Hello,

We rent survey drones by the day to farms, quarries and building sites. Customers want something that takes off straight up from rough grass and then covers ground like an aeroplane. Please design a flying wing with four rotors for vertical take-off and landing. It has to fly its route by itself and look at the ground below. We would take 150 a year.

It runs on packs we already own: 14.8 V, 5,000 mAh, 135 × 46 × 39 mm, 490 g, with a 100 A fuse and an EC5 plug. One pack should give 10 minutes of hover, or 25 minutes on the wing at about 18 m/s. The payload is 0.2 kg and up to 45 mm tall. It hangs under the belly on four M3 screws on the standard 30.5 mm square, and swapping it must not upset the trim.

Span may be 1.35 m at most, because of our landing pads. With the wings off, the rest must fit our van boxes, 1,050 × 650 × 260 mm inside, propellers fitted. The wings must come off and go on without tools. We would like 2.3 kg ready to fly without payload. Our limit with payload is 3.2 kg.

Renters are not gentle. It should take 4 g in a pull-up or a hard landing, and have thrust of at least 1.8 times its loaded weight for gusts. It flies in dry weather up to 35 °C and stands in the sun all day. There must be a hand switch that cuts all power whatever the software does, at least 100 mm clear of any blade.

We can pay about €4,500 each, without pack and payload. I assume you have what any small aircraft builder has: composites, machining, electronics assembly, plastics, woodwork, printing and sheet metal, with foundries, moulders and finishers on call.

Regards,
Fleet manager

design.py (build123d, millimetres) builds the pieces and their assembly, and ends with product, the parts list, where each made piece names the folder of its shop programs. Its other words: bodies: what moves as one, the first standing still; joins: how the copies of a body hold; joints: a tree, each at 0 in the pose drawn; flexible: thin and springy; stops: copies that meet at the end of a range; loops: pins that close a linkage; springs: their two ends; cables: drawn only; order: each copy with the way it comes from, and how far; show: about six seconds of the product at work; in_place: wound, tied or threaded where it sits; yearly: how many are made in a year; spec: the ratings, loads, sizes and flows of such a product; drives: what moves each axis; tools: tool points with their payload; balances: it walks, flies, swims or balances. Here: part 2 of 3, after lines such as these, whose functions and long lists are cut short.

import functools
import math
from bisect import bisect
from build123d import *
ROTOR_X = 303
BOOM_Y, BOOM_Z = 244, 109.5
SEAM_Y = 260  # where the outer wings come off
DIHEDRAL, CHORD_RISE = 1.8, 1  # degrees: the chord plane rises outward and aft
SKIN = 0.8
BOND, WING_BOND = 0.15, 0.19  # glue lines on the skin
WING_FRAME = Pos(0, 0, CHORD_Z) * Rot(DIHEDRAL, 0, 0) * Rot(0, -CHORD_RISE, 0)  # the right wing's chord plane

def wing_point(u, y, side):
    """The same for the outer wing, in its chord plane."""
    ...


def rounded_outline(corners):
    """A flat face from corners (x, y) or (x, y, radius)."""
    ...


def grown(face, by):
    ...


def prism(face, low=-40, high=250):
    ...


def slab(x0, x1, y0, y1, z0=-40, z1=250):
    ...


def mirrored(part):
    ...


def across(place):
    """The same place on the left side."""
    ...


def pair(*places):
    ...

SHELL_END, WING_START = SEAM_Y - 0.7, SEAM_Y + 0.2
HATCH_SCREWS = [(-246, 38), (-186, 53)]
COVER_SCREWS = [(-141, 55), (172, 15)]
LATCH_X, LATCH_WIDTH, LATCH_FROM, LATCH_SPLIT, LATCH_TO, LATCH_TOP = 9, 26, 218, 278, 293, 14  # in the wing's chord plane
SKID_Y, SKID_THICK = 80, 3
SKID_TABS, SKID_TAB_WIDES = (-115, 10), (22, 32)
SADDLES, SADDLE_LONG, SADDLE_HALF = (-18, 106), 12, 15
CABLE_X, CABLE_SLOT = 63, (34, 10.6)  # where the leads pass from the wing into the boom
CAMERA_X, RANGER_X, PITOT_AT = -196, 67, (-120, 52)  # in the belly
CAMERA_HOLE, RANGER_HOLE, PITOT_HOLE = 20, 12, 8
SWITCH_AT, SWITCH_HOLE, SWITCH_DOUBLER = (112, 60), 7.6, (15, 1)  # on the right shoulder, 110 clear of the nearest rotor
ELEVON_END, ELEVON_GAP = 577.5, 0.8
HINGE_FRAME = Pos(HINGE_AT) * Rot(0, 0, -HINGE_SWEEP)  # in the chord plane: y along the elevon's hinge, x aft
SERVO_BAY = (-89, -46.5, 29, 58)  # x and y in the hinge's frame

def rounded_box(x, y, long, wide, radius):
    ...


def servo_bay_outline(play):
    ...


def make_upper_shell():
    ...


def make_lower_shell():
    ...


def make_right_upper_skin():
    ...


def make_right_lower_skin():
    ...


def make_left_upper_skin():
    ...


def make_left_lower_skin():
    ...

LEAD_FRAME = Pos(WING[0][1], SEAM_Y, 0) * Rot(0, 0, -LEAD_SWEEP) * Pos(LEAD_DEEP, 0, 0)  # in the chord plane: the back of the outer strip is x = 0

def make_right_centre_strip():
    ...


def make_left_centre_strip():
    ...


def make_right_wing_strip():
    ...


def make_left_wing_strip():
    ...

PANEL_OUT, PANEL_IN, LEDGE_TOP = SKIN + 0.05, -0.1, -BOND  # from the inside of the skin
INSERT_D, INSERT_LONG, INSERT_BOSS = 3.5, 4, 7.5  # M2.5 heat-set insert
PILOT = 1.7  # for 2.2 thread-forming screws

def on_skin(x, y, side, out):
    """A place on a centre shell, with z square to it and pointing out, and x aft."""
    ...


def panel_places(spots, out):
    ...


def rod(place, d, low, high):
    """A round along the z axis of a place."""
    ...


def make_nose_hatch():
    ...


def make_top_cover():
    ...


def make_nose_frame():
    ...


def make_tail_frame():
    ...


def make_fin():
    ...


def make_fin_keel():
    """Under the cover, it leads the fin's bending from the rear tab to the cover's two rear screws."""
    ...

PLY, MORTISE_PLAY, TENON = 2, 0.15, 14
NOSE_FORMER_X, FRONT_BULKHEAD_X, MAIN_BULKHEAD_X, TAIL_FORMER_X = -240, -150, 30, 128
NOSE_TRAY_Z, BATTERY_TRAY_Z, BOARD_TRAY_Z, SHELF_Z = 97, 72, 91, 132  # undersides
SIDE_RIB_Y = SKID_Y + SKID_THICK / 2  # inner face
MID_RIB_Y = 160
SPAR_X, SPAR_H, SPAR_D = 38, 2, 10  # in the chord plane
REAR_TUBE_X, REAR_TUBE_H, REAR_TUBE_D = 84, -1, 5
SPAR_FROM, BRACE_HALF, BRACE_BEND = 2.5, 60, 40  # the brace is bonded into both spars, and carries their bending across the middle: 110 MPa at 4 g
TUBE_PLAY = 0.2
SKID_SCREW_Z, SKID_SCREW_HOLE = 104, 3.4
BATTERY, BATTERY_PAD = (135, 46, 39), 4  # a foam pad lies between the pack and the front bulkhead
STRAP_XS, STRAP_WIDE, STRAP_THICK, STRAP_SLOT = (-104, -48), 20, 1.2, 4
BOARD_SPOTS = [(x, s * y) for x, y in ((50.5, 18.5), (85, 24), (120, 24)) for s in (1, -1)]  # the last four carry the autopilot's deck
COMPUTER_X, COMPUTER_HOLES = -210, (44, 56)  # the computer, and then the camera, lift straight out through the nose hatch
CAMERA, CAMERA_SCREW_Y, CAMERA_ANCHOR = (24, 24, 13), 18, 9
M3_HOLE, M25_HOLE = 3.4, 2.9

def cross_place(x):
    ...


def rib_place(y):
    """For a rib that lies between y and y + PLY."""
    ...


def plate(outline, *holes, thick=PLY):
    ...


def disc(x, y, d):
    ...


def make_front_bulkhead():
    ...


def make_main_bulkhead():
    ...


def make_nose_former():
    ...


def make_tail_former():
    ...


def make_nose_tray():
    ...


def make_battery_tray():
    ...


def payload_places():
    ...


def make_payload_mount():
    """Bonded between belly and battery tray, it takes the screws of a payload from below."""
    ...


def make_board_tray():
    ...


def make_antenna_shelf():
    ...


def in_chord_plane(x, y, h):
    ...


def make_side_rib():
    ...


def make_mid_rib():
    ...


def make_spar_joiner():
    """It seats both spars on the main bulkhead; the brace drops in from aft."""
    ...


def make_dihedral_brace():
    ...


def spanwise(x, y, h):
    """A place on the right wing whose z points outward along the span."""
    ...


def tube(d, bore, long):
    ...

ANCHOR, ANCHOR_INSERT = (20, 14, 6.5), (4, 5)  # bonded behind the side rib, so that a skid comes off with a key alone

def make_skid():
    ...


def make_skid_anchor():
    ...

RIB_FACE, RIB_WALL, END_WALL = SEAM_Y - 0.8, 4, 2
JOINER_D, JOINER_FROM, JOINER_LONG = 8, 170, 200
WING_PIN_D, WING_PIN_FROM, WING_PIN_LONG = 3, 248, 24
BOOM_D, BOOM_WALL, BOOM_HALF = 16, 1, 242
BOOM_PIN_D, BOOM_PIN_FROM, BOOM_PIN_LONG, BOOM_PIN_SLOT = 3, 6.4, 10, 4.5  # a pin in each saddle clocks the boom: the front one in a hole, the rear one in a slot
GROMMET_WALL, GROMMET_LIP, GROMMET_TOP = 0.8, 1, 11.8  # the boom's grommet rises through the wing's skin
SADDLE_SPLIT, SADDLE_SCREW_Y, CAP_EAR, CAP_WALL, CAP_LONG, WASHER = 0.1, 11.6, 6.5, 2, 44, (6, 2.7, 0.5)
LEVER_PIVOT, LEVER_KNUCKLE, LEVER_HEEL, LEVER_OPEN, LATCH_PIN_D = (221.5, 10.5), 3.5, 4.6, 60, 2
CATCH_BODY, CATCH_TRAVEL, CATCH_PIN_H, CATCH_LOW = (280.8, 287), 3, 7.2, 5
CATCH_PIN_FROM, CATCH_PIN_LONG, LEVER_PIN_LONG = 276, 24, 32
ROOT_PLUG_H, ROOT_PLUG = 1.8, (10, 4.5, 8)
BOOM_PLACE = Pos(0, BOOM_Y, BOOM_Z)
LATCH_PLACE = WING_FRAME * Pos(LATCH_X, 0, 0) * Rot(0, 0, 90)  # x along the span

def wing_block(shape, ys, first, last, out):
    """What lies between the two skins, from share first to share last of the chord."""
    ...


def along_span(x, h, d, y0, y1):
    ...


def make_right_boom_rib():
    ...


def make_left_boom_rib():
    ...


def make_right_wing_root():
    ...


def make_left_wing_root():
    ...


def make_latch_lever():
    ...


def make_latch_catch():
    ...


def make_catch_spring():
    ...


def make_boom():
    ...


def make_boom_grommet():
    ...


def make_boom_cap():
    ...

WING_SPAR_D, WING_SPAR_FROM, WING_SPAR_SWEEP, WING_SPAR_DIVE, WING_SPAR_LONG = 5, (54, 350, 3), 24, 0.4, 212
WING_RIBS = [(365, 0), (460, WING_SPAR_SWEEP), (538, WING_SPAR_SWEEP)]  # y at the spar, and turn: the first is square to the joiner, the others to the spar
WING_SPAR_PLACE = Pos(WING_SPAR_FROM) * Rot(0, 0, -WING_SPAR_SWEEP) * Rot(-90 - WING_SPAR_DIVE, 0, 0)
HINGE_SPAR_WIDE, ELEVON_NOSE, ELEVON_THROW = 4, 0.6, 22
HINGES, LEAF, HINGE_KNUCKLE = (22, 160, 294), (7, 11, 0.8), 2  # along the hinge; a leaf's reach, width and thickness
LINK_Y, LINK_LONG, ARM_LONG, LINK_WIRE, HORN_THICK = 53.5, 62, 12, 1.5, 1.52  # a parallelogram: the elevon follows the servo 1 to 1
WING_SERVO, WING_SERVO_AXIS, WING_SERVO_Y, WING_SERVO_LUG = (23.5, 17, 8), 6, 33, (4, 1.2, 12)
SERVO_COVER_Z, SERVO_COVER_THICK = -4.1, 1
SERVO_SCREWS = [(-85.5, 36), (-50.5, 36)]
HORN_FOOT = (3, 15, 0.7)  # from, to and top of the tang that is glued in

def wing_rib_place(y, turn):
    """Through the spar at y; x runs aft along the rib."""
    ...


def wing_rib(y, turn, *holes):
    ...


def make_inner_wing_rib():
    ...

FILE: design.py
def make_middle_wing_rib():
    return wing_rib(*WING_RIBS[1], disc(0, 0, WING_SPAR_D + TUBE_PLAY))


def make_outer_wing_rib():
    return wing_rib(*WING_RIBS[2], disc(0, 0, WING_SPAR_D + TUBE_PLAY))


def hinge_slots():
    reach, wide, thick = LEAF
    return [cut for s in HINGES for cut in (slab(-reach - 0.3, reach + 0.3, s - wide / 2 - 0.2, s + wide / 2 + 0.2, -thick / 2 - 0.05, thick / 2 + 0.05),
                                            along_span(0, 0, HINGE_KNUCKLE + 0.6, s - wide / 2 - 0.2, s + wide / 2 + 0.2))]


@functools.cache
def make_right_hinge_spar():
    with BuildPart() as spar:
        add(HINGE_FRAME.inverse() * wing_block(wing_point, (SEAM_Y, 370, 480, 579), 0.6, 0.92, -WING_BOND))
        add(slab(-ELEVON_GAP - HINGE_SPAR_WIDE, -ELEVON_GAP, 1.5, 320), mode=Mode.INTERSECT)
        for cut in hinge_slots():
            add(cut, mode=Mode.SUBTRACT)
    return spar.part


def make_left_hinge_spar():
    return mirrored(make_right_hinge_spar())


@functools.cache
def make_right_elevon():
    with BuildPart() as elevon:
        add(HINGE_FRAME.inverse() * wing_block(wing_point, (SEAM_Y, 370, 480, 579), 0.7, 1, SKIN))
        add(slab(ELEVON_NOSE, 60, -20, 340), mode=Mode.INTERSECT)
        add(HINGE_FRAME.inverse() * slab(0, 300, WING_START + 0.3, ELEVON_END - ELEVON_GAP), mode=Mode.INTERSECT)
        for cut in hinge_slots():
            add(cut, mode=Mode.SUBTRACT)
        add(slab(HORN_FOOT[0] - 0.1, HORN_FOOT[1] + 0.1, LINK_Y - HORN_THICK / 2 - 0.1, LINK_Y + HORN_THICK / 2 + 0.1, -9, HORN_FOOT[2]), mode=Mode.SUBTRACT)
    return elevon.part


def make_left_elevon():
    return mirrored(make_right_elevon())


def make_elevon_horn():
    a, b, top = HORN_FOOT
    outline = rounded_outline([(b, top), (a, top), (a, -4.5, 1), (-3, -ARM_LONG + 2, 3), (-3, -ARM_LONG - 3, 2.5), (3, -ARM_LONG - 3, 3), (b, -3.5, 1)])
    return plate(outline, disc(0, -ARM_LONG, LINK_HOLE), thick=HORN_THICK)


LINK_HOLE, LINK_OFFSET, LINK_LEG, LINK_BEND = 1.6, 3.5, 7, 2  # the rod runs beside the arms


def make_pushrod():
    with BuildPart() as link:
        with BuildLine() as path:
            FilletPolyline((0, -LINK_LEG, 0), (0, 0, 0), (LINK_LONG, 0, 0), (LINK_LONG, -LINK_LEG, 0), radius=LINK_BEND)
        with BuildSketch(Plane.XZ.offset(LINK_LEG)):
            Circle(LINK_WIRE / 2)
        sweep(path=path.line)
    return link.part


@functools.cache
def make_right_servo_frame():
    (x0, x1, y0, y1), (long, tall, thick), (lug, lug_thick, lug_at) = SERVO_BAY, WING_SERVO, WING_SERVO_LUG
    aft, y = WING_SERVO_AXIS - LINK_LONG, WING_SERVO_Y
    with BuildPart() as frame:
        add(HINGE_FRAME * prism(servo_bay_outline(0), SERVO_COVER_Z, thick / 2 + 1))
        with BuildPart() as roof:
            add([HINGE_FRAME * slab(a, a + 6, y0 + 3, y1 - 8, thick / 2, 20) for a in (x0 + 0.5, x1 - 6.5)])
            add(wing_block(wing_point, (SEAM_Y, 340), 0.02, 0.93, -WING_BOND), mode=Mode.INTERSECT)
        for cut in (slab(aft - long - 0.1, aft + 0.1, y - 0.1, y + tall + 0.1, -9, thick / 2 + 0.05),
                    slab(aft - long - lug - 0.2, aft + lug + 0.2, y + lug_at - 0.1, y + lug_at + lug_thick + 0.1, -9, thick / 2 + 0.05),
                    slab(aft - long + 2, aft + 2.5, y + tall, y1 + 1, -9, 20), slab(aft - long + 1, aft - long + 7, y0 - 1, y + 1, -9, 2),
                    *(rod(Pos(*spot), PILOT, -9, 3.5) for spot in SERVO_SCREWS)):
            add(HINGE_FRAME * cut, mode=Mode.SUBTRACT)
    return frame.part


def make_left_servo_frame():
    return mirrored(make_right_servo_frame())


def make_servo_cover():
    notch = rounded_box(-LINK_LONG, SERVO_BAY[3], 13, 2 * (SERVO_BAY[3] - LINK_Y + 2), 1)
    return plate(servo_bay_outline(0), notch, *(disc(*spot, 2.4) for spot in SERVO_SCREWS), thick=SERVO_COVER_THICK)


def hinge_leaf(pinned):
    """One leaf of a pinned nylon hinge; the pin lies along y."""
    reach, wide, thick = LEAF
    way = -1 if pinned else 1
    with BuildPart() as leaf:
        add(slab(*sorted((0, way * reach)), -wide / 2, wide / 2, -thick / 2, thick / 2))
        add(along_span(0, 0, HINGE_KNUCKLE + 0.3, -wide, wide), mode=Mode.SUBTRACT)
        for a, b in ((-wide / 2, -2.1), (2.1, wide / 2)) if pinned else ((-2, 2),):
            add([along_span(0, 0, HINGE_KNUCKLE, a, b)])
            add(slab(*sorted((0, way * 2)), a, b, -thick / 2, thick / 2))
        add(along_span(0, 0, 0.8 if pinned else 0.86, -3, 3), mode=Mode.ADD if pinned else Mode.SUBTRACT)
    return leaf.part


def make_elevon_servo():
    """8 mm wing servo. The output's axis is z, the case's foot at z = 0."""
    (long, tall, thick), (lug, lug_thick, lug_at) = WING_SERVO, WING_SERVO_LUG
    with BuildPart() as case:
        add(slab(WING_SERVO_AXIS - long, WING_SERVO_AXIS, -thick / 2, thick / 2, 0, tall))
        fillet(case.edges().filter_by(Axis.Z), 0.8)
        add(slab(WING_SERVO_AXIS - long - lug, WING_SERVO_AXIS + lug, -thick / 2 + 0.8, thick / 2 - 0.8, lug_at, lug_at + lug_thick))
        add(rod(Pos(), 4.1, tall - 3, tall), mode=Mode.SUBTRACT)
    return case.part


def make_elevon_servo_arm():
    """The servo's output with its arm, which points to +y."""
    level = LINK_Y - WING_SERVO_Y
    with BuildPart() as arm:
        add([rod(Pos(), 4, WING_SERVO[1] - 3, level), rod(Pos(), 6.4, WING_SERVO[1] + 0.4, level + HORN_THICK / 2)])
        with BuildSketch(Plane.XY.offset(level - HORN_THICK / 2)):
            SlotCenterPoint((0, ARM_LONG / 2), (0, ARM_LONG), 4.6)
            with Locations((0, ARM_LONG)):
                Circle(LINK_HOLE / 2, mode=Mode.SUBTRACT)
        extrude(amount=HORN_THICK)
        add(rod(Pos(), 3.6, level, level + 1.8))
    return arm.part


# ---------------------------------------------------------------- motor pods: origin where rotor axis and boom axis cross, x toward the boom
POD_NOSE, POD_STEP, POD_DEEP_FROM, POD_TAPER_FROM, POD_END = -30, 16.5, 27, 36, 52
POD_WIDE, POD_END_WIDE, POD_TOP, POD_FLOOR, POD_CORNER = 37.5, 30, 10.5, -0.25, 3
POD_WALL, PLATE_THICK, LID_THICK = 1.8, 1.9, 2.28  # the motor is screwed to an aluminium plate, which takes its heat to the air
PLATE_Z = POD_TOP - PLATE_THICK
LID_SCREWS = [(x, y) for x in (-23, 12.5) for y in (-14.75, 14.75)]
PLATE_SCREWS, PLATE_INSERT = [(32, -12), (32, 12)], (3, 4)  # the plate of a rear pod runs on to the taper
M2_HOLE, M2_SINK = 2.3, 4.6
BOOM_END, NECK_PLAY, SHOULDER_BORE = ROTOR_X - BOOM_HALF, 0.2, 12.4  # the shoulder covers the boom's sawn end
NECK_D, NECK_END, NECK_SLIT = 19, 77, 1.2
TILT_NECK_BORE, DRILL_POINT = 16.27, 118  # drilled 41/64 inch; the drill's point forms the shoulder
COLLAR_X, COLLAR_LONG, COLLAR_D, COLLAR_SPLIT, COLLAR_EAR, COLLAR_HALF, COLLAR_SCREW_Y, COLLAR_FILLET = 72, 9, 22, 0.5, 4.5, 16.8, 13.8, 1.7
KEY_XS, KEY_HOLE, KEY_SCREW = (COLLAR_X - ROTOR_X, ROTOR_X - COLLAR_X), 2.6, 2.5  # a screw under each collar clocks the pod on the boom
KEY_SEAT, KEY_SEAT_HALF = 12, 3.5  # its head tightens on this flat, and its tip ends flush with the boom's bore
TILT_X, TILT_FORWARD, TILT_BACK = 28, 98, 7  # full thrust asks 0.39 N m of the servo
STOP_LUG = 2  # above this height each cheek has a lug, which lands on the housing's shoulder at TILT_BACK and keeps the blades 10 from the boom
CHEEK, TILT_PLAY, SHOULDER_PLAY, LEAD_IN = 3.25, 0.5, 1, 0.6
POCKET_LIP = 6  # the servo's pocket ends in blunt lips, so far ahead of the tilt axis
HOUSING_HALF = POD_WIDE / 2 - CHEEK - TILT_PLAY
TILT_SERVO, TILT_SERVO_AXIS, TILT_SERVO_FOOT, SPLINE_D, SPLINE_LONG = (29, 25, 15), 7.5, -13.5, 5.9, 2.7  # 25-tooth spline
TILT_SERVO_BACK, TILT_SERVO_SCREWS, TILT_SERVO_SEAT = TILT_X - TILT_SERVO_AXIS + TILT_SERVO[0], [(35, -9), (35, 9)], 8.9
PIVOT_SPACER = (4.2, 3, 2)  # it goes in last, through the bearing's seat and the housing's wall: the pivot screw clamps metal only
HORN_D, HORN_SCREW_Z, HORN_FACE = 15, 5.5, POD_WIDE / 2 - CHEEK
BEARING = (3, 4.3, 7, 3)  # 683: bore, inner ring, outside, width
BEARING_SEAT = BEARING[2] + 0.03  # reamed; the bearing finds its own place along it, and is then bonded with epoxy
MOTOR_D, MOTOR_HIGH, MOTOR_BASE, MOTOR_FOOT, STATOR_D, STATOR_STACK, MOTOR_PCD, MOTOR_SHAFT = 34, 21, 29, 3.5, 28, 8, 19, 5
PHASE_HOLE_X, SHAFT_FLAT = -12, 2.1
PHASE_SLOT = (PHASE_HOLE_X, 0, 4, 8, 1.9)  # in the motor plate
PROP_D, HUB_D, HUB_HIGH = 305, 18, 7
PROP_PITCH, CRUISE_PITCH = 114, 178  # 4.5 inch at the rear; 7 at the front, which gives 27 m/s of pitch speed against a stall at 15
BLADE = [(7, 11, 5), (16, 14, 3.6), (32, 22, 2.8), (56, 28, 2.4), (85, 29, 2), (115, 25, 1.5), (140, 19, 1.1), (PROP_D / 2, 14, 0.8)]  # radius, chord, thickness
PROP_CAP_D, PROP_CAP_HIGH, PROP_CAP_CHAMFER, PROP_CAP_HOLE, PROP_CAP_SINK = 20, 3, 0.8, 3.4, 6.8
ESC, ESC_X, ESC_PADS = (27, 15, 5), -13, (10.5, 1.5)  # its pad end stands clear of the lid
POWER_WIRE, ESC_WIRE, SERVO_CORE = 2.6, 1.6, 1.2  # silicone wire of 16 AWG; signal, ground and telemetry in one sleeve; 24 AWG
PLUS_LANE, MINUS_LANE, ESC_LANE, SERVO_LANE = -1.3, 1.3, -3.4, 4.4  # they lie side by side in the boom
WINDOW_HALF, WINDOW_END, WINDOW_SLANT, WINDOW_CORNER, BUSH_LONG = 5.6, 57.5, 55, 2.5, 6  # the leads of a front pod leave the neck here


@functools.cache
def pod_skin():
    def section(x, wide, low, radius):
        return Plane.YZ.offset(x) * rounded_box(0, (low + POD_TOP) / 2, wide, POD_TOP - low, radius)

    with BuildPart() as pod:
        loft([section(POD_NOSE, POD_WIDE, POD_FLOOR, 0.6), section(POD_STEP, POD_WIDE, POD_FLOOR, 0.6), section(POD_DEEP_FROM, POD_WIDE, -POD_TOP, 2),
              section(POD_TAPER_FROM, POD_WIDE, -POD_TOP, 2), section(POD_END, POD_END_WIDE, -POD_TOP, 4.5)], ruled=True)
        add(prism(rounded_box(POD_NOSE + 50, 0, 100, POD_WIDE + 0.02, POD_CORNER)), mode=Mode.INTERSECT)
    return pod.part


def neck():
    with BuildPart() as part:
        with BuildSketch():
            Polygon((POD_END - 1, 0), (NECK_END, 0), (NECK_END, NECK_D / 2), (POD_END + 3, NECK_D / 2), (POD_END, POD_TOP - 0.2), (POD_END - 1, POD_TOP - 0.2), align=None)
        revolve(axis=Axis.X)
    return part.part


def neck_cuts(bore):
    along = Rot(0, 90, 0)
    return [rod(along, bore, BOOM_END, NECK_END), Solid.make_cone(bore / 2 + 0.4, bore / 2, 0.8, Plane((NECK_END, 0, 0), z_dir=(-1, 0, 0))), rod(along, SHOULDER_BORE, POD_END - 5, BOOM_END),
            slab(BOOM_END, NECK_END + 1, -NECK_D, NECK_D, -NECK_SLIT / 2, NECK_SLIT / 2), rod(Pos(COLLAR_X, 0), KEY_HOLE + 0.1, -NECK_D, 0)]


def motor_screw_spots():
    return [(MOTOR_PCD / 2 * math.cos(a), MOTOR_PCD / 2 * math.sin(a)) for a in (math.radians(45 + 90 * k) for k in range(4))]


def motor_box_cuts(plate_end):
    """The motor plate's seat, the speed controller's room, and the holes of the lid's screws."""
    with BuildSketch() as room:
        with Locations(((POD_NOSE + POD_STEP) / 2, 0)):
            Rectangle(POD_STEP - POD_NOSE - 2 * POD_WALL, POD_WIDE - 2 * POD_WALL)
        with Locations(*[(x + math.copysign(3, x), y + math.copysign(2, y)) for x, y in LID_SCREWS]):
            RectangleRounded(14, 11.4, 2, mode=Mode.SUBTRACT)
    return [slab(POD_NOSE - 1, plate_end + 0.2, -20, 20, PLATE_Z), prism(room.faces().sort_by(SortBy.AREA)[-1], -9, POD_TOP), *(rod(Pos(*spot), M2_HOLE, -9, 20) for spot in LID_SCREWS)]


def pod_outline(end):
    return rounded_outline([(POD_NOSE, -POD_WIDE / 2, POD_CORNER), (end, -POD_WIDE / 2, 0.5), (end, POD_WIDE / 2, 0.5), (POD_NOSE, POD_WIDE / 2, POD_CORNER)])


def motor_plate(end, screws):
    with BuildPart() as part:
        add(plate(pod_outline(end), disc(0, 0, 7), rounded_box(*PHASE_SLOT), *(disc(*spot, M3_HOLE) for spot in motor_screw_spots()), thick=PLATE_THICK))
        with Locations(*[(*spot, PLATE_THICK) for spot in screws]):
            CounterSinkHole(M2_HOLE / 2, M2_SINK / 2, counter_sink_angle=90)
    return part.part


def make_front_motor_plate():
    return motor_plate(POD_STEP, LID_SCREWS)


def make_rear_motor_plate():
    return motor_plate(POD_TAPER_FROM, LID_SCREWS + PLATE_SCREWS)


def about_tilt(d, y0, y1, x=TILT_X, z=0):
    return along_span(x, z, d, y0, y1)


def make_rear_pod():
    with BuildPart() as pod:
        add([pod_skin(), neck()])
        for cut in (*motor_box_cuts(POD_TAPER_FROM), *neck_cuts(BOOM_D + NECK_PLAY), slab(10, POD_TAPER_FROM, -8, 8, POD_FLOOR + 1.2, POD_TOP),
                    Solid.extrude(Plane.YZ.offset(POD_DEEP_FROM + 1) * rounded_box(0, 0, 16, 15, 3), (POD_END - POD_DEEP_FROM - 4, 0, 0)),
                    *(rod(Pos(*spot, PLATE_Z), PLATE_INSERT[0], -PLATE_INSERT[1] - 2, 1) for spot in PLATE_SCREWS)):
            add(cut, mode=Mode.SUBTRACT)
    return pod.part


def make_tilt_cradle():
    lug = Pos(TILT_X, 0, 0) * Rot(0, -TILT_BACK, 0) * slab(0, POD_TOP + SHOULDER_PLAY, -20, 20, STOP_LUG, 2 * POD_TOP)
    with BuildPart() as cradle:
        add([slab(POD_NOSE - 1, TILT_X, -20, 20), about_tilt(2 * POD_TOP + 0.1, -20, 20), lug])
        add(pod_skin(), mode=Mode.INTERSECT)
        for cut in (slab(POD_STEP, POD_END, CHEEK - POD_WIDE / 2, POD_WIDE / 2 - CHEEK), *motor_box_cuts(POD_STEP), about_tilt(BEARING_SEAT, -20, 0), about_tilt(5.2, 0, 20),
                    *(about_tilt(M2_HOLE, 0, 20, z=s * HORN_SCREW_Z) for s in (1, -1))):
            add(cut, mode=Mode.SUBTRACT)
    return cradle.part


def make_tilt_housing():
    _, tall, thick = TILT_SERVO
    edge, low = (TILT_SERVO_BACK - 1, -thick / 2), -POD_TOP - 1
    shoulder_deep = (TILT_NECK_BORE - SHOULDER_BORE) / 2 / math.tan(math.radians(DRILL_POINT / 2))
    shoulder = Solid.make_cone(TILT_NECK_BORE / 2, SHOULDER_BORE / 2, shoulder_deep, Plane((BOOM_END, 0, 0), z_dir=(-1, 0, 0)))
    with BuildPart() as housing:
        add(about_tilt(2 * POD_TOP + 0.1, -HOUSING_HALF, HOUSING_HALF))
        chamfer(housing.edges().filter_by(GeomType.CIRCLE), LEAD_IN)  # it leads into the cradle's fork
        add([slab(TILT_X, POD_END, -HOUSING_HALF, HOUSING_HALF), slab(TILT_X + POD_TOP + SHOULDER_PLAY, POD_END + 1, -20, 20)])
        add(pod_skin(), mode=Mode.INTERSECT)
        add(neck())
        for cut in (slab(10, TILT_SERVO_BACK + 0.1, TILT_SERVO_FOOT, TILT_SERVO_FOOT + tall + 0.2, -thick / 2 - 0.2, thick / 2), slab(10, TILT_X - POCKET_LIP, TILT_SERVO_FOOT, 20),
                    about_tilt(HORN_D + 0.8, TILT_SERVO_FOOT + tall, 20), slab(10, TILT_X, 0, 20, -thick / 2 - 0.2, thick / 2), about_tilt(PIVOT_SPACER[0] + 0.2, -20, 0),
                    *(rod(Pos(*spot), d, start, 20) for spot in TILT_SERVO_SCREWS for d, start in ((M2_HOLE, 0), (4.4, TILT_SERVO_SEAT))), *neck_cuts(TILT_NECK_BORE), shoulder):
            add(cut, mode=Mode.SUBTRACT)
        with BuildPart(mode=Mode.SUBTRACT) as window:
            with BuildSketch(Plane.XZ):
                Polygon((edge[0], -1), edge, (edge[0] - (edge[1] - low) / math.tan(math.radians(WINDOW_SLANT)), low), (WINDOW_END, low), (WINDOW_END, -1), align=None)
            extrude(amount=WINDOW_HALF, both=True)
            fillet(window.edges().filter_by(Axis.Z).group_by(Axis.X)[-1], WINDOW_CORNER)
    return housing.part


LID_SLOT = (-21, 0, 6.4, 12, 1.5)  # the leads of a front pod enter here; on a rear pod it is a vent


def make_pod_lid():
    return plate(pod_outline(POD_STEP), rounded_box(*LID_SLOT), *(disc(*spot, 2) for spot in LID_SCREWS), thick=LID_THICK)


def lead_grip():
    """The opening that hugs a speed controller's three leads; they lie side by side along y."""
    with BuildSketch() as opening:
        for a, b, d in ((PLUS_LANE, MINUS_LANE, POWER_WIRE), (ESC_LANE, PLUS_LANE, ESC_WIRE)):
            SlotCenterPoint((0, (a + b) / 2), (0, b), d)
    return opening.face()


def make_lid_grommet():
    with BuildPart() as grommet:
        add(prism(grown(rounded_box(*LID_SLOT), GROMMET_LIP), -GROMMET_WALL, LID_THICK + GROMMET_WALL))
        add([make_pod_lid(), prism(Pos(LID_SLOT[0], 0) * lead_grip())], mode=Mode.SUBTRACT)
    return grommet.part


def make_phase_bush():
    """From below, it lines the motor plate's slot"""
    slot = rounded_box(*PHASE_SLOT)
    with BuildPart() as bush:
        add([prism(grown(slot, GROMMET_WALL), -GROMMET_WALL, 0), prism(grown(slot, 0.05), 0, PLATE_THICK)])
        add(prism(grown(slot, -GROMMET_WALL)), mode=Mode.SUBTRACT)
    return bush.part


def make_lead_bush():
    """In each end of a boom, it grips the leads and keeps them off the tube's edge."""
    with BuildPart() as bush:
        add(rod(Pos(), BOOM_D - 2 * BOOM_WALL + 0.1, 0, BUSH_LONG))
        add([prism(lead_grip()), prism(disc(0, SERVO_LANE, 2.5 * SERVO_CORE))], mode=Mode.SUBTRACT)
    return bush.part


def make_speed_controller():
    with BuildPart() as unit:
        add(block(*ESC))
        add(slab(-ESC[0], ESC_PADS[0] - ESC[0] / 2, -ESC[1], ESC[1], -1, ESC_PADS[1]), mode=Mode.SUBTRACT)
    return unit.part


def collar_profile(seat):
    with BuildSketch() as half:
        Circle(COLLAR_D / 2)
        if seat:
            tangent = math.atan2(KEY_SEAT, KEY_SEAT_HALF) - math.acos(COLLAR_D / 2 / math.hypot(KEY_SEAT, KEY_SEAT_HALF))
            x, y = COLLAR_D / 2 * math.cos(tangent), COLLAR_D / 2 * math.sin(tangent)
            Polygon((0, 0), (x, y), (KEY_SEAT_HALF, KEY_SEAT), (-KEY_SEAT_HALF, KEY_SEAT), (-x, y), align=None)
        Rectangle(2 * COLLAR_HALF, 2 * (COLLAR_SPLIT + COLLAR_EAR))
        Circle(NECK_D / 2, mode=Mode.SUBTRACT)
        with Locations((0, COLLAR_SPLIT)):
            Rectangle(3 * COLLAR_HALF, COLLAR_D, align=(Align.CENTER, Align.MIN), mode=Mode.INTERSECT)
        shoulders = half.vertices().filter_by_position(Axis.Y, COLLAR_EAR, COLLAR_EAR + 1).sort_by(Axis.X)
        fillet(shoulders[1:3], COLLAR_FILLET)
        fillet([shoulders[0], shoulders[3]], 0.8)
    return half.face()


def collar(hole, seat=False):
    """Half of a pinch collar; the boom's axis is z."""
    with BuildPart() as part:
        extrude(collar_profile(seat), amount=COLLAR_LONG, dir=(0, 0, 1))
        add([along_span(s * COLLAR_SCREW_Y, COLLAR_LONG / 2, hole, 0, COLLAR_D) for s in (1, -1)], mode=Mode.SUBTRACT)
    return part.part


def make_collar_top():
    return collar(M25_HOLE)


def make_collar_bottom():
    with BuildPart() as part:
        add(collar(2.5, True))
        add(along_span(0, COLLAR_LONG / 2, KEY_SCREW, 0, COLLAR_D), mode=Mode.SUBTRACT)
    return part.part


def make_prop_cap():
    with BuildPart() as cap:
        with BuildSketch(Plane.XZ):
            Polygon((PROP_CAP_HOLE / 2, 0), (PROP_CAP_D / 2, 0), (PROP_CAP_D / 2, PROP_CAP_HIGH - PROP_CAP_CHAMFER), (PROP_CAP_D / 2 - PROP_CAP_CHAMFER, PROP_CAP_HIGH),
                    (PROP_CAP_SINK / 2, PROP_CAP_HIGH), (PROP_CAP_HOLE / 2, PROP_CAP_HIGH - (PROP_CAP_SINK - PROP_CAP_HOLE) / 2), align=None)
        revolve(axis=Axis.Z)
    return cap.part


def make_motor_base():
    with BuildPart() as base:
        with BuildSketch():
            Circle(MOTOR_BASE / 2)
            with PolarLocations(MOTOR_BASE / 2, 4):
                Circle(5, mode=Mode.SUBTRACT)
        extrude(amount=MOTOR_FOOT)
        add(rod(Pos(), 11, 0, MOTOR_HIGH - 3))  # bearing tube
        add([rod(Pos(), MOTOR_SHAFT + 0.1, -1, MOTOR_HIGH), *(rod(Pos(*spot), 3, -1, MOTOR_FOOT) for spot in motor_screw_spots())], mode=Mode.SUBTRACT)
    return base.part


def make_motor_stator():
    with BuildPart() as stator:
        with Locations((0, 0, MOTOR_HIGH / 2 + 0.5)):
            Cylinder(STATOR_D / 2, STATOR_STACK)
            Cylinder(STATOR_D / 2 - 1, STATOR_STACK + 4.6)  # the coils
            Cylinder(5.5, MOTOR_HIGH, mode=Mode.SUBTRACT)
            with PolarLocations(STATOR_D * 0.42, 12, 15):
                Box(STATOR_D * 0.3, 1, MOTOR_HIGH, mode=Mode.SUBTRACT)
    return stator.part


def make_motor_bell():
    with BuildPart() as bell:
        with BuildSketch(Plane.XZ):
            Polygon((0, 0.5), (MOTOR_SHAFT / 2, 0.5), (MOTOR_SHAFT / 2, MOTOR_HIGH - 2.6), (STATOR_D / 2 + 0.25, MOTOR_HIGH - 2.6), (STATOR_D / 2 + 0.25, MOTOR_FOOT + 0.5),
                    (MOTOR_D / 2, MOTOR_FOOT + 0.5), (MOTOR_D / 2, MOTOR_HIGH - 3), (MOTOR_D / 2 - 2, MOTOR_HIGH - 1), (7.5, MOTOR_HIGH - 1), (7.5, MOTOR_HIGH), (MOTOR_SHAFT / 2, MOTOR_HIGH),
                    (MOTOR_SHAFT / 2, MOTOR_HIGH + HUB_HIGH - 1), (1.5, MOTOR_HIGH + HUB_HIGH - 1), (1.5, MOTOR_HIGH - 2), (0, MOTOR_HIGH - 2), align=None)
        revolve(axis=Axis.Z)
        with BuildSketch(Plane.XY.offset(MOTOR_HIGH - 4)):
            with PolarLocations(11, 6):
                RectangleRounded(4.5, 6, 1.5)  # air windows
        extrude(amount=5, mode=Mode.SUBTRACT)
        add(slab(SHAFT_FLAT, MOTOR_SHAFT, -MOTOR_SHAFT, MOTOR_SHAFT, MOTOR_HIGH), mode=Mode.SUBTRACT)
    return bell.part


def propeller(hand, pitch):
    """hand 1 turns anticlockwise, seen from above."""
    sections = []
    for radius, chord, thick in BLADE:
        angle = min(math.degrees(math.atan(pitch / (2 * math.pi * radius))), 8 + radius * 0.7)
        place = Pos(radius, 0, HUB_HIGH / 2) * Rot(hand * angle, 0, 0)
        nose, tail = (0, hand * 0.42 * chord, 0), (0, -hand * 0.58 * chord, 0)
        back, face = (Edge.make_spline([nose, (0, hand * 0.15 * chord, high * thick), tail]) for high in (0.68, -0.32))
        sections.append(place * Wire([back, face]))
    blade = Solid.make_loft(sections)
    with BuildPart() as prop:
        add(rod(Pos(), HUB_D, 0, HUB_HIGH))
        add([blade, blade.rotate(Axis.Z, 180)])
        add(rod(Pos(), MOTOR_SHAFT + 0.05, -1, HUB_HIGH + 1) & slab(-MOTOR_SHAFT, SHAFT_FLAT + 0.03, -MOTOR_SHAFT, MOTOR_SHAFT), mode=Mode.SUBTRACT)
    return prop.part


def make_tilt_servo():
    """15 mm servo with a tapped pivot opposite its output, which is the y axis."""
    long, tall, thick = TILT_SERVO
    top = TILT_SERVO_FOOT + tall
    with BuildPart() as case:
        add(slab(-TILT_SERVO_AXIS, long - TILT_SERVO_AXIS, TILT_SERVO_FOOT, top, -thick / 2, thick / 2))
        fillet(case.edges().filter_by(Axis.Y), 3)
        add([along_span(0, 0, SPLINE_D + 0.1, top - 4, top), along_span(0, 0, 3, TILT_SERVO_FOOT, TILT_SERVO_FOOT + 4),
             *(rod(Pos(x - TILT_X, y, thick / 2), 2, -4, 0) for x, y in TILT_SERVO_SCREWS)], mode=Mode.SUBTRACT)
    return case.part


def make_tilt_servo_output():
    top = TILT_SERVO_FOOT + TILT_SERVO[1]
    with BuildPart() as output:
        add(along_span(0, 0, SPLINE_D, top - 4, top + SPLINE_LONG))
        add(along_span(0, 0, 2.5, top - 3, top + SPLINE_LONG), mode=Mode.SUBTRACT)
    return output.part


def make_tilt_horn():
    top = TILT_SERVO_FOOT + TILT_SERVO[1]
    with BuildPart() as horn:
        add(along_span(0, 0, HORN_D, top + 0.4, HORN_FACE))
        chamfer(horn.edges().filter_by(GeomType.CIRCLE).sort_by(Axis.Y)[-1], LEAD_IN)
        for cut in (along_span(0, 0, SPLINE_D, top, top + SPLINE_LONG), along_span(0, 0, 2.7, top, 30), *(along_span(0, s * HORN_SCREW_Z, 2, top, 30) for s in (1, -1))):
            add(cut, mode=Mode.SUBTRACT)
    return horn.part


# ---------------------------------------------------------------- battery, boards and sensors
STANDOFF, PILLAR, BOARD_THICK = 10, 15, 1.6
BOARD_X, BOARD_SIZE, BOARD_HOLE = 91, (90, 72), 3.2
BOARD_Z = BOARD_TRAY_Z + PLY + STANDOFF
BOARD_TOP = BOARD_Z + BOARD_THICK
DECK_Z = BOARD_TOP + PILLAR
AUTOPILOT_X, AUTOPILOT, DAMPER, DAMPER_AT = 103, (38, 38, 12), (10, 10, 3), 12
AUTOPILOT_Z = DECK_Z + PLY + DAMPER[2]
SERVO_PLUG, SERVO_PLUG_XS, SERVO_PLUG_IN, PLUG_GRIP = (8, 2.6, 12), (-14, -10), 4, 0.06  # in the autopilot's sides: front and rear speed controller
COMPUTER_Z, CAMERA_Z = NOSE_TRAY_Z + PLY + STANDOFF, NOSE_TRAY_Z + PLY
GNSS, RECEIVER, RADIO, RANGER, ANTENNA, AIRSPEED = (22, 22, 8), (30, 18, 5), (50, 26, 8), (20, 16, 10), (45, 10, 1), (18, 14, 8)
GNSS_X, RADIO_AT, ANTENNA_AT, AIRSPEED_AT = -165, (-58, 124), (-52, 125), (-59, 36)  # the radios lie on the side ribs, their antennas on the mid ribs
PITOT_MAST, PITOT_LONG, PITOT_PORT, PITOT_PORT_Y = 26, 60, 5, 1.6
EC5, XT30, XH_PITCH = (20, 10, 12, 12), (10.2, 5.2, 9, 6), 2.5  # socket: length, width, height; the plug stands so much higher
XH2, XH3, XH4, XH5, XH6 = ((XH_PITCH * pins + 2.4, 5.8, 7, 3) for pins in range(2, 7))  # each pin-out has a size of its own: computer, servos, arming switch, servo signals, supply link
SOCKET_Y = 31.5  # the sockets stand along the board's edges, which leaves 24 for a finger on each side of the battery's plug
EC5_AT, EC5_PITCH, EC5_HOLE = (60, 0), 10, 5.2
XT30_ATS, XT30_PITCH, XT30_HOLE = [(x, s * SOCKET_Y) for s in (1, -1) for x in (53.5, 66.5)], 5, 1.8  # right front, right rear, left front, left rear
SERVO_ATS = [(x, s * SOCKET_Y) for s in (1, -1) for x in (95, 108)]  # right tilt, right elevon, left tilt, left elevon
SWITCH_SOCKET_AT, SUPPLY_AT, LINK_ATS = (80, SOCKET_Y), (79, -SOCKET_Y), [(131, -11), (131, 11)]  # the links to the autopilot: supply with battery monitor, and servo signals


def make_power_board():
    with BuildPart() as board:
        with BuildSketch():
            RectangleRounded(*BOARD_SIZE, 3)
            with Locations(*[(x - BOARD_X, y) for x, y in BOARD_SPOTS]):
                Circle(BOARD_HOLE / 2, mode=Mode.SUBTRACT)
            with Locations(*[(EC5_AT[0] - BOARD_X + s * EC5_PITCH / 2, EC5_AT[1]) for s in (1, -1)]):
                Circle(EC5_HOLE / 2, mode=Mode.SUBTRACT)
            with Locations(*[(x - BOARD_X + s * XT30_PITCH / 2, y) for x, y in XT30_ATS for s in (1, -1)]):
                Circle(XT30_HOLE / 2, mode=Mode.SUBTRACT)
        extrude(amount=BOARD_THICK)
    return board.part


def make_autopilot_deck():
    (front, half), (back, _) = BOARD_SPOTS[2::2]
    middle = (front + back) / 2
    return plate(rounded_box(middle, 0, back - front + 9, 2 * half + 9, 3), *(disc(*spot, M3_HOLE) for spot in BOARD_SPOTS[2:]), disc(middle, 0, 14),
                 *(rounded_box(middle, s * 29, 26, 20, 3) for s in (1, -1)))


def block(long, wide, high, radius=1.0):
    """A bought unit that is a plain case, standing on z = 0."""
    with BuildPart() as unit:
        with BuildSketch():
            RectangleRounded(long, wide, radius)
        extrude(amount=high)
    return unit.part


def make_battery():
    with BuildPart() as pack:
        Box(*BATTERY, align=(Align.CENTER, Align.CENTER, Align.MIN))
        fillet(pack.edges(), 3)
    return pack.part


def make_battery_strap():
    high = BATTERY[2] + PLY
    with BuildPart() as strap:
        with BuildSketch(Plane.YZ):
            with Locations((0, high / 2 - PLY)):
                RectangleRounded(BATTERY[1] + 2 * STRAP_THICK, high + 2 * STRAP_THICK, 2)
                RectangleRounded(BATTERY[1], high, 0.8, mode=Mode.SUBTRACT)
        extrude(amount=STRAP_WIDE / 2, both=True)
    return strap.part

def make_autopilot():
    with BuildPart() as case:
        add(block(*AUTOPILOT, 3))
        chamfer(case.edges().group_by(Axis.Z)[-1], 1)
        with Locations(*[(x, s * AUTOPILOT[1] / 2, AUTOPILOT[2] / 2 - 0.5) for x in SERVO_PLUG_XS for s in (1, -1)]):
            Box(SERVO_PLUG[1] - PLUG_GRIP, 2 * SERVO_PLUG_IN, SERVO_PLUG[0], mode=Mode.SUBTRACT)
    return case.part


def make_computer():
    with BuildPart() as unit:
        add(block(*(pitch + 8 for pitch in COMPUTER_HOLES), BOARD_THICK, 3))
        with GridLocations(*COMPUTER_HOLES, 2, 2):
            Hole(BOARD_HOLE / 2)
        add(slab(-20, 20, -22, 22, BOARD_THICK, 7))  # module and the heat sink's sole
        with Locations((0, 0, 11)):
            with GridLocations(4.3, 0, 10, 1):
                Box(1.2, 44, 8)
        add(slab(-14, 14, -31, -25, BOARD_THICK, 6))  # sockets
        with BuildSketch(Plane.XY.offset(15)):
            with Locations((3, 0)):
                RectangleRounded(30, 30, 2.5)  # fan
                Circle(13.8, mode=Mode.SUBTRACT)
                Circle(8)
        extrude(amount=7)
    return unit.part


def make_camera():
    """Its board lies on z = 0; it hangs through the tray and looks down."""
    with BuildPart() as camera:
        add([block(CAMERA[0], 2 * CAMERA_SCREW_Y + 8, BOARD_THICK, 2), Pos(0, 0, -CAMERA[2]) * block(*CAMERA, 2), rod(Pos(), 14, -CAMERA[2] - 8, -1)])
        add([rod(Pos(), 11, -CAMERA[2] - 9, -CAMERA[2] - 7), *(rod(Pos(0, s * CAMERA_SCREW_Y), BOARD_HOLE, -1, 3) for s in (1, -1))], mode=Mode.SUBTRACT)
    return camera.part


def make_pitot_tube():
    """Its flange is bonded under z = 0; the tube points forward, and the two ports stand inside the belly."""
    with BuildPart() as pitot:
        add([rod(Pos(), 14, -1, 0), rod(Pos(), PITOT_HOLE - 1, 0, 2), rod(Pos(), 5, -PITOT_MAST - 2.5, 0), rod(Pos(0, 0, -PITOT_MAST) * Rot(0, -90, 0), 4, 0, PITOT_LONG)])
        fillet(pitot.edges().sort_by(Axis.X)[0], 1.2)
        add([rod(Pos(0, s * PITOT_PORT_Y), 2, 2, PITOT_PORT) for s in (1, -1)])
        add(rod(Pos(-PITOT_LONG, 0, -PITOT_MAST) * Rot(0, 90, 0), 1.2, 0, 6), mode=Mode.SUBTRACT)
    return pitot.part


def make_rangefinder():
    with BuildPart() as unit:
        add([Pos(0, 0, -RANGER[2]) * block(*RANGER), rod(Pos(), 9, -RANGER[2] - 6, -1)])
    return unit.part


def keyed(long, wide):
    return rounded_outline([(-long / 2, -wide / 2), (long / 2, -wide / 2), (long / 2, wide / 2 - 1.2), (long / 2 - 1.2, wide / 2), (-long / 2, wide / 2)])


def socket(long, wide, high, _, pins=()):
    with BuildPart() as part:
        add(prism(keyed(long, wide), 0, high))
        add(prism(keyed(long - 1.6, wide - 1.6 - PLUG_GRIP), high / 2, high), mode=Mode.SUBTRACT)
        for x, y, hole in pins:
            add(rod(Pos(x, y), hole - 0.2, -BOARD_THICK - 1, 1))
    return part.part


def plug(long, wide, high, grip):
    with BuildPart() as part:
        add([prism(keyed(long - 1.6, wide - 1.6), high / 2, high), prism(keyed(long, wide), high, high + grip)])
    return part.part


def root_connector(male):
    """Three contacts that meet as the wing slides home; z points out of the mouth."""
    with BuildPart() as part:
        add(Pos(0, 0, -ROOT_PLUG[2]) * block(*ROOT_PLUG, 0.5))
        add([rod(Pos(x, 0), 1 if male else 1.1, -0.5 if male else -5, 5 if male else 0) for x in (-2.54, 0, 2.54)], mode=Mode.ADD if male else Mode.SUBTRACT)
    return part.part


def make_switch_doubler():
    return plate(disc(0, 0, SWITCH_DOUBLER[0]), disc(0, 0, SWITCH_HOLE), thick=SWITCH_DOUBLER[1])


def make_arming_switch():
    with BuildPart() as switch:
        add([rod(Pos(), 9.5, -13, 0), rod(Pos(), 7, 0, 5), rod(Pos(), 4, 5, 8)])
        with Locations(*[(0, k * XH_PITCH, -15) for k in (-1, 0, 1)]):
            Box(1.6, 0.6, 4)
    return switch.part


# ---------------------------------------------------------------- standard parts
def shank(d, long):
    return rod(Pos(), d, -long, 0)


def screw(d, long, head_d, head_high, key, style):
    """Button, cap or pan head; the shank points to -z."""
    with BuildPart() as part:
        add(rod(Pos(), head_d, 0, head_high))
        fillet(part.edges().group_by(Axis.Z)[-1], head_high * {"button": 0.8, "cap": 0.1, "pan": 0.45}[style])
        add(shank(d, long))
        with BuildSketch(Plane.XY.offset(head_high)):
            if style == "pan":
                Rectangle(key, 0.5)
                Rectangle(0.5, key)
            else:
                RegularPolygon(key / 2, 6, major_radius=False)
        extrude(amount=-0.6 * head_high, mode=Mode.SUBTRACT)
    return part.part


def sunk_screw(d, long, key):  # ISO 10642
    with BuildPart() as part:
        add([shank(d, long), Solid.make_cone(d / 2, 1.12 * d, 0.62 * d, Plane((0, 0, -0.62 * d)))])
        with BuildSketch():
            RegularPolygon(key / 2, 6, major_radius=False)
        extrude(amount=-0.43 * d, mode=Mode.SUBTRACT)
    return part.part


def hexagon(flats, high, bore):
    with BuildPart() as part:
        with BuildSketch():
            RegularPolygon(flats / 2, 6, major_radius=False)
            Circle(bore / 2, mode=Mode.SUBTRACT)
        extrude(amount=high)
    return part.part


def make_pillar():
    with BuildPart() as part:
        with BuildSketch():
            RegularPolygon(2.75, 6, major_radius=False)
        extrude(amount=PILLAR)
        add(shank(3, 6))
        add(rod(Pos(), 3, PILLAR - 6, PILLAR), mode=Mode.SUBTRACT)
    return part.part


def dowel(d, long):
    with BuildPart() as pin:
        add(rod(Pos(), d, 0, long))
        chamfer(pin.edges().filter_by(GeomType.CIRCLE), d / 10)
    return pin.part


def make_bearing_outer_ring():
    with BuildPart() as ring:
        add(tube(BEARING[2], 5.9, BEARING[3]))
        add(Pos(0, 0, 0.3) * tube(6, BEARING[1] + 0.3, BEARING[3] - 0.6))  # balls and shields
    return ring.part


def make_insert(bore=2.5, d=INSERT_D, long=INSERT_LONG):
    with BuildPart() as insert:
        add(shank(d, long))
        add(shank(bore, long), mode=Mode.SUBTRACT)
    return insert.part


# ---------------------------------------------------------------- places
SIDES = (("right", 1), ("left", -1))
FRONT_PODS = [Pos(-ROTOR_X, s * BOOM_Y, BOOM_Z) for _, s in SIDES]
REAR_PODS = [Pos(ROTOR_X, s * BOOM_Y, BOOM_Z) * Rot(0, 0, 180) for _, s in SIDES]
PODS = FRONT_PODS + REAR_PODS
ROTORS = ["right front rotor", "left front rotor", "right rear rotor", "left rear rotor"]
BLADE_ANGLES = (120, 60, 60, 120)
BELLS = [pod * Pos(0, 0, POD_TOP) * Rot(0, 0, angle) for pod, angle in zip(PODS, BLADE_ANGLES)]
TILTS = [pod * Pos(TILT_X, 0, 0) for pod in FRONT_PODS]
LEFT_FRAME = across(WING_FRAME)
HINGE = WING_FRAME * HINGE_FRAME
SERVO_PLACE = HINGE * Pos(-LINK_LONG, WING_SERVO_Y, 0) * Rot(-90, 0, 0)
SWITCH_PLACE = on_skin(*SWITCH_AT, 1, 0)
SWITCH_SEAT = SWITCH_PLACE * Pos(0, 0, -BOND - SWITCH_DOUBLER[1])
UNDER, TO_LEFT, TO_RIGHT = Rot(180, 0, 0), Rot(90, 0, 0), Rot(-90, 0, 0)  # for screws: where the head lies
BEARING_Y = TILT_SERVO_FOOT - PIVOT_SPACER[2]
PITOT_PLACE = on_skin(*PITOT_AT, -1, SKIN + BOND) * UNDER
CAMERA_SPOTS = [Pos(CAMERA_X, s * CAMERA_SCREW_Y, NOSE_TRAY_Z) for s in (1, -1)]
DRIVE_PLACES = [Pos(*at, BOARD_TOP) * Rot(0, 0, 180 * (k % 2)) for k, at in enumerate(XT30_ATS)]  # plus lies toward -x of each place
LEAD_PLACES = [Pos(*at, BOARD_TOP) for at in SERVO_ATS]
LINK_PLACES = [Pos(*at, BOARD_TOP) * Rot(0, 0, 90) for at in LINK_ATS]
SIGNAL_Z = AUTOPILOT_Z + AUTOPILOT[2] / 2 - 0.5
SADDLE_SPOTS = [BOOM_PLACE * Pos(x, s * SADDLE_SCREW_Y, 0) for x in SADDLES for s in (1, -1)]
SKID_SPOTS = [Pos(x, SKID_Y, SKID_SCREW_Z) for x in SKID_TABS]
PANEL_SCREWS = HATCH_SCREWS + COVER_SCREWS


def flipped(place, thick):
    """The right and the left place of a flat piece; the left one is turned over."""
    return [place, across(place * Pos(0, 0, thick)) * UNDER]


def point(place, x=0, y=0, z=0, side=1):
    p = (place * Pos(x, y, z)).position
    return [round(v, 3) for v in (p.X, side * p.Y, p.Z)]


def heading(place, x=0, y=0, z=0, side=1):
    d = (place * Pos(x, y, z)).position - place.position
    return [round(v, 6) for v in (d.X, side * d.Y, d.Z)]


if __name__ == "__main__":
    standoff, small_screw = hexagon(5.5, STANDOFF, 3), screw(3, 6, 5.7, 1.65, 2, "button")
    insert, large_insert, panel_screw = make_insert(), make_insert(3, *ANCHOR_INSERT), screw(2.5, 6, 4.7, 1.4, 1.5, "button")
    side_rib, mid_rib, skid, boom, boom_cap = make_side_rib(), make_mid_rib(), make_skid(), make_boom(), make_boom_cap()
    inner_rib, middle_rib, outer_rib = make_inner_wing_rib(), make_middle_wing_rib(), make_outer_wing_rib()
    cradle, housing, rear_pod, lid = make_tilt_cradle(), make_tilt_housing(), make_rear_pod(), make_pod_lid()
    long_screw, sunk = screw(3, 8, 5.7, 1.65, 2, "button"), POD_TOP - 0.06

    def each(piece, places):
        return [place * piece for place in places]

    assembly = Compound(children=[
        Pos() * make_upper_shell(),  # Upper shell-1
        Pos() * make_lower_shell(),  # Lower shell-1
        Pos() * make_nose_hatch(),  # Nose hatch-1
        Pos() * make_top_cover(),  # Top cover-1
        Pos() * make_fin(),  # Fin-1
        Pos() * make_fin_keel(),  # Fin keel-1
        Pos() * make_nose_frame(),  # Nose frame-1
        Pos() * make_tail_frame(),  # Tail frame-1
        Pos() * make_right_centre_strip(),  # Right centre strip-1
        Pos() * make_left_centre_strip(),  # Left centre strip-1
        *each(panel_screw, panel_places(PANEL_SCREWS, PANEL_OUT + 0.03)),  # Panel screw
        *each(insert, panel_places(PANEL_SCREWS, LEDGE_TOP - 0.1) + pair(*(p * Pos(0, 0, SADDLE_SPLIT) * UNDER for p in SADDLE_SPOTS))),  # Insert
        cross_place(NOSE_FORMER_X) * make_nose_former(),  # Nose former-1
        cross_place(FRONT_BULKHEAD_X) * make_front_bulkhead(),  # Front bulkhead-1
        cross_place(MAIN_BULKHEAD_X) * make_main_bulkhead(),  # Main bulkhead-1
        cross_place(TAIL_FORMER_X) * make_tail_former(),  # Tail former-1
        Pos(0, 0, NOSE_TRAY_Z) * make_nose_tray(),  # Nose tray-1
        Pos(0, 0, BATTERY_TRAY_Z) * make_battery_tray(),  # Battery tray-1
        Pos(0, 0, BOARD_TRAY_Z) * make_board_tray(),  # Board tray-1
        Pos(0, 0, SHELF_Z) * make_antenna_shelf(),  # Antenna shelf-1
        *each(side_rib, flipped(rib_place(SIDE_RIB_Y), PLY)),  # Side rib
        *each(mid_rib, flipped(rib_place(MID_RIB_Y), PLY)),  # Mid rib
        Pos() * make_spar_joiner(),  # Spar joiner-1
        Pos(in_chord_plane(SPAR_X, SPAR_H * math.tan(math.radians(DIHEDRAL)), SPAR_H)) * make_dihedral_brace(),  # Dihedral brace-1
        *each(tube(SPAR_D, JOINER_D + 0.1, RIB_FACE - SPAR_FROM), pair(spanwise(SPAR_X, SPAR_FROM, SPAR_H))),  # Main spar
        *each(tube(REAR_TUBE_D, WING_PIN_D + 0.1, RIB_FACE - 76), pair(spanwise(REAR_TUBE_X, 76, REAR_TUBE_H))),  # Rear spar
        WING_FRAME * make_right_boom_rib(),  # Right boom rib-1
        LEFT_FRAME * make_left_boom_rib(),  # Left boom rib-1
        *each(skid, flipped(Plane.XZ.offset(-SIDE_RIB_Y).location, SKID_THICK)),  # Skid
        *each(screw(3, 10, 5.7, 1.65, 2, "button"), pair(*(p * Pos(0, -SKID_THICK / 2, 0) * TO_LEFT for p in SKID_SPOTS))),  # Skid screw
        *each(make_skid_anchor(), pair(*(p * Pos(0, SKID_THICK / 2 + PLY, 0) * TO_RIGHT for p in SKID_SPOTS))),  # Skid anchor
        *each(large_insert, pair(*(p * Pos(0, SKID_THICK / 2 + PLY, 0) * TO_LEFT for p in SKID_SPOTS))),  # Skid insert
        Pos() * make_payload_mount(),  # Payload mount-1
        *each(large_insert, payload_places()),  # Payload insert

        *each(make_latch_lever(), pair(LATCH_PLACE)),  # Latch lever
        *each(dowel(LATCH_PIN_D, LEVER_PIN_LONG), pair(WING_FRAME * Pos(LATCH_X - LEVER_PIN_LONG / 2, *LEVER_PIVOT) * Rot(0, 90, 0))),  # Lever pin
        *each(make_latch_catch(), pair(LATCH_PLACE)),  # Latch catch
        *each(dowel(LATCH_PIN_D, CATCH_PIN_LONG), pair(spanwise(LATCH_X, CATCH_PIN_FROM, CATCH_PIN_H))),  # Catch pin
        *each(make_catch_spring(), pair(spanwise(LATCH_X, CATCH_BODY[1], CATCH_PIN_H))),  # Catch spring
        *each(root_connector(False), pair(spanwise(CABLE_X, RIB_FACE, ROOT_PLUG_H))),  # Root socket
        *each(root_connector(True), pair(spanwise(CABLE_X, WING_START, ROOT_PLUG_H) * UNDER)),  # Root plug

        WING_FRAME * make_right_upper_skin(),  # Right upper skin-1
        WING_FRAME * make_right_lower_skin(),  # Right lower skin-1
        WING_FRAME * make_right_wing_root(),  # Right wing root-1
        WING_FRAME * LEAD_FRAME * make_right_wing_strip(),  # Right wing strip-1
        HINGE * make_right_hinge_spar(),  # Right hinge spar-1
        WING_FRAME * make_right_servo_frame(),  # Right servo frame-1
        HINGE * make_right_elevon(),  # Right elevon-1
        LEFT_FRAME * make_left_upper_skin(),  # Left upper skin-1
        LEFT_FRAME * make_left_lower_skin(),  # Left lower skin-1
        LEFT_FRAME * make_left_wing_root(),  # Left wing root-1
        across(WING_FRAME * LEAD_FRAME) * make_left_wing_strip(),  # Left wing strip-1
        across(HINGE) * make_left_hinge_spar(),  # Left hinge spar-1
        LEFT_FRAME * make_left_servo_frame(),  # Left servo frame-1
        across(HINGE) * make_left_elevon(),  # Left elevon-1
        *each(inner_rib, flipped(WING_FRAME * wing_rib_place(*WING_RIBS[0]), PLY)),  # Inner wing rib
        *each(middle_rib, flipped(WING_FRAME * wing_rib_place(*WING_RIBS[1]), PLY)),  # Middle wing rib
        *each(outer_rib, flipped(WING_FRAME * wing_rib_place(*WING_RIBS[2]), PLY)),  # Outer wing rib
        *each(tube(WING_SPAR_D, 3, WING_SPAR_LONG), pair(WING_FRAME * WING_SPAR_PLACE)),  # Wing spar
        *each(tube(JOINER_D, 6, JOINER_LONG), pair(spanwise(SPAR_X, JOINER_FROM, SPAR_H))),  # Wing joiner
        *each(dowel(WING_PIN_D, WING_PIN_LONG), pair(spanwise(REAR_TUBE_X, WING_PIN_FROM, REAR_TUBE_H))),  # Wing pin
        *each(hinge_leaf(True), pair(*(HINGE * Pos(0, s, 0) for s in HINGES))),  # Wing hinge leaf
        *each(hinge_leaf(False), pair(*(HINGE * Pos(0, s, 0) for s in HINGES))),  # Elevon hinge leaf
        *each(make_elevon_horn(), flipped(HINGE * Plane.XZ.offset(-LINK_Y - HORN_THICK / 2).location, HORN_THICK)),  # Elevon horn
        *each(make_elevon_servo(), pair(SERVO_PLACE)),  # Elevon servo
        *each(make_elevon_servo_arm(), [SERVO_PLACE, across(SERVO_PLACE) * Rot(0, 0, 180)]),  # Elevon servo arm
        *each(make_pushrod(), flipped(HINGE * Pos(-LINK_LONG, LINK_Y + LINK_OFFSET, -ARM_LONG), 0)),  # Pushrod
        *each(tube(3, LINK_WIRE, 2), pair(*(HINGE * Pos(x, LINK_Y - HORN_THICK / 2 - 0.2, -ARM_LONG) * TO_LEFT for x in (-LINK_LONG, 0)))),  # Rod keeper
        *each(make_servo_cover(), flipped(HINGE * Pos(0, 0, SERVO_COVER_Z - SERVO_COVER_THICK), SERVO_COVER_THICK)),  # Servo cover
        *each(screw(2.2, 6.5, 4.2, 1.8, 2.2, "pan"), pair(*(HINGE * Pos(*spot, SERVO_COVER_Z - SERVO_COVER_THICK) * UNDER for spot in SERVO_SCREWS))),  # Servo cover screw

        *each(boom, pair(BOOM_PLACE)),  # Boom
        *each(make_boom_grommet(), pair(BOOM_PLACE * Pos(CABLE_X, 0, 0))),  # Boom grommet
        *each(boom_cap, pair(*(BOOM_PLACE * Pos(x, 0, 0) for x in SADDLES))),  # Boom cap
        *each(dowel(BOOM_PIN_D, BOOM_PIN_LONG), pair(*(BOOM_PLACE * Pos(x, 0, BOOM_PIN_FROM) for x in SADDLES))),  # Boom pin
        *each(tube(*WASHER), pair(*(p * Pos(0, 0, -SADDLE_SPLIT - CAP_EAR) * UNDER for p in SADDLE_SPOTS))),  # Boom washer
        *each(screw(2.5, 12, 4.5, 2.5, 2, "cap"), pair(*(p * Pos(0, 0, -SADDLE_SPLIT - CAP_EAR - WASHER[2]) * UNDER for p in SADDLE_SPOTS))),  # Boom screw
        *each(make_lead_bush(), [p * Pos(BOOM_END, 0, 0) * Rot(0, 90, 0) for p in PODS]),  # Lead bush
        *each(housing, FRONT_PODS),  # Tilt housing
        *each(cradle, FRONT_PODS),  # Tilt cradle
        *each(rear_pod, REAR_PODS),  # Rear pod
        *each(make_front_motor_plate(), [p * Pos(0, 0, PLATE_Z) for p in FRONT_PODS]),  # Front motor plate
        *each(make_rear_motor_plate(), [p * Pos(0, 0, PLATE_Z) for p in REAR_PODS]),  # Rear motor plate
        *each(make_phase_bush(), [p * Pos(0, 0, PLATE_Z) for p in PODS]),  # Phase bush
        *each(make_insert(2, *PLATE_INSERT), [p * Pos(*spot, PLATE_Z) for p in REAR_PODS for spot in PLATE_SCREWS]),  # Plate insert
        *each(sunk_screw(2, 6, 1.3), [p * Pos(*spot, sunk) for p in REAR_PODS for spot in PLATE_SCREWS]),  # Plate screw
        *each(make_collar_top(), [p * Plane.YZ.offset(COLLAR_X - COLLAR_LONG / 2).location for p in PODS]),  # Collar top
        *each(make_collar_bottom(), [p * UNDER * Plane.YZ.offset(COLLAR_X - COLLAR_LONG / 2).location for p in PODS]),  # Collar bottom
        *each(screw(2.5, 10, 4.5, 2.5, 2, "cap"), [p * Pos(COLLAR_X, s * COLLAR_SCREW_Y, COLLAR_SPLIT + COLLAR_EAR) for p in PODS for s in (1, -1)]),  # Collar screw
        *each(screw(KEY_SCREW, 5, 4.7, 1.4, 1.5, "button"), [p * Pos(COLLAR_X, 0, -KEY_SEAT) * UNDER for p in PODS]),  # Key screw
        *each(make_tilt_servo(), TILTS),  # Tilt servo
        *each(make_tilt_servo_output(), TILTS),  # Tilt servo output
        *each(make_tilt_horn(), TILTS),  # Tilt horn
        *each(screw(2.5, 5, 4.7, 1.4, 1.5, "button"), [p * Pos(0, HORN_FACE, 0) * TO_RIGHT for p in TILTS]),  # Spline screw
        *each(screw(2, 6, 4, 1.6, 2, "pan"), [p * Pos(0, POD_WIDE / 2, s * HORN_SCREW_Z) * TO_RIGHT for p in TILTS for s in (1, -1)]),  # Horn screw
        *each(tube(*PIVOT_SPACER), [p * Pos(0, TILT_SERVO_FOOT, 0) * TO_LEFT for p in TILTS]),  # Pivot spacer
        *each(tube(BEARING[1], BEARING[0], BEARING[3]), [p * Pos(0, BEARING_Y, 0) * TO_LEFT for p in TILTS]),  # Bearing inner ring
        *each(make_bearing_outer_ring(), [p * Pos(0, BEARING_Y, 0) * TO_LEFT for p in TILTS]),  # Bearing outer ring
        *each(long_screw, [p * Pos(0, BEARING_Y - BEARING[3], 0) * TO_LEFT for p in TILTS]),  # Pivot screw
        *each(screw(2, 4, 4, 1.6, 2, "pan"), [p * Pos(*spot, TILT_SERVO_SEAT) for p in FRONT_PODS for spot in TILT_SERVO_SCREWS]),  # Servo screw
        *each(lid, [p * Pos(0, 0, POD_FLOOR - LID_THICK) for p in PODS]),  # Pod lid
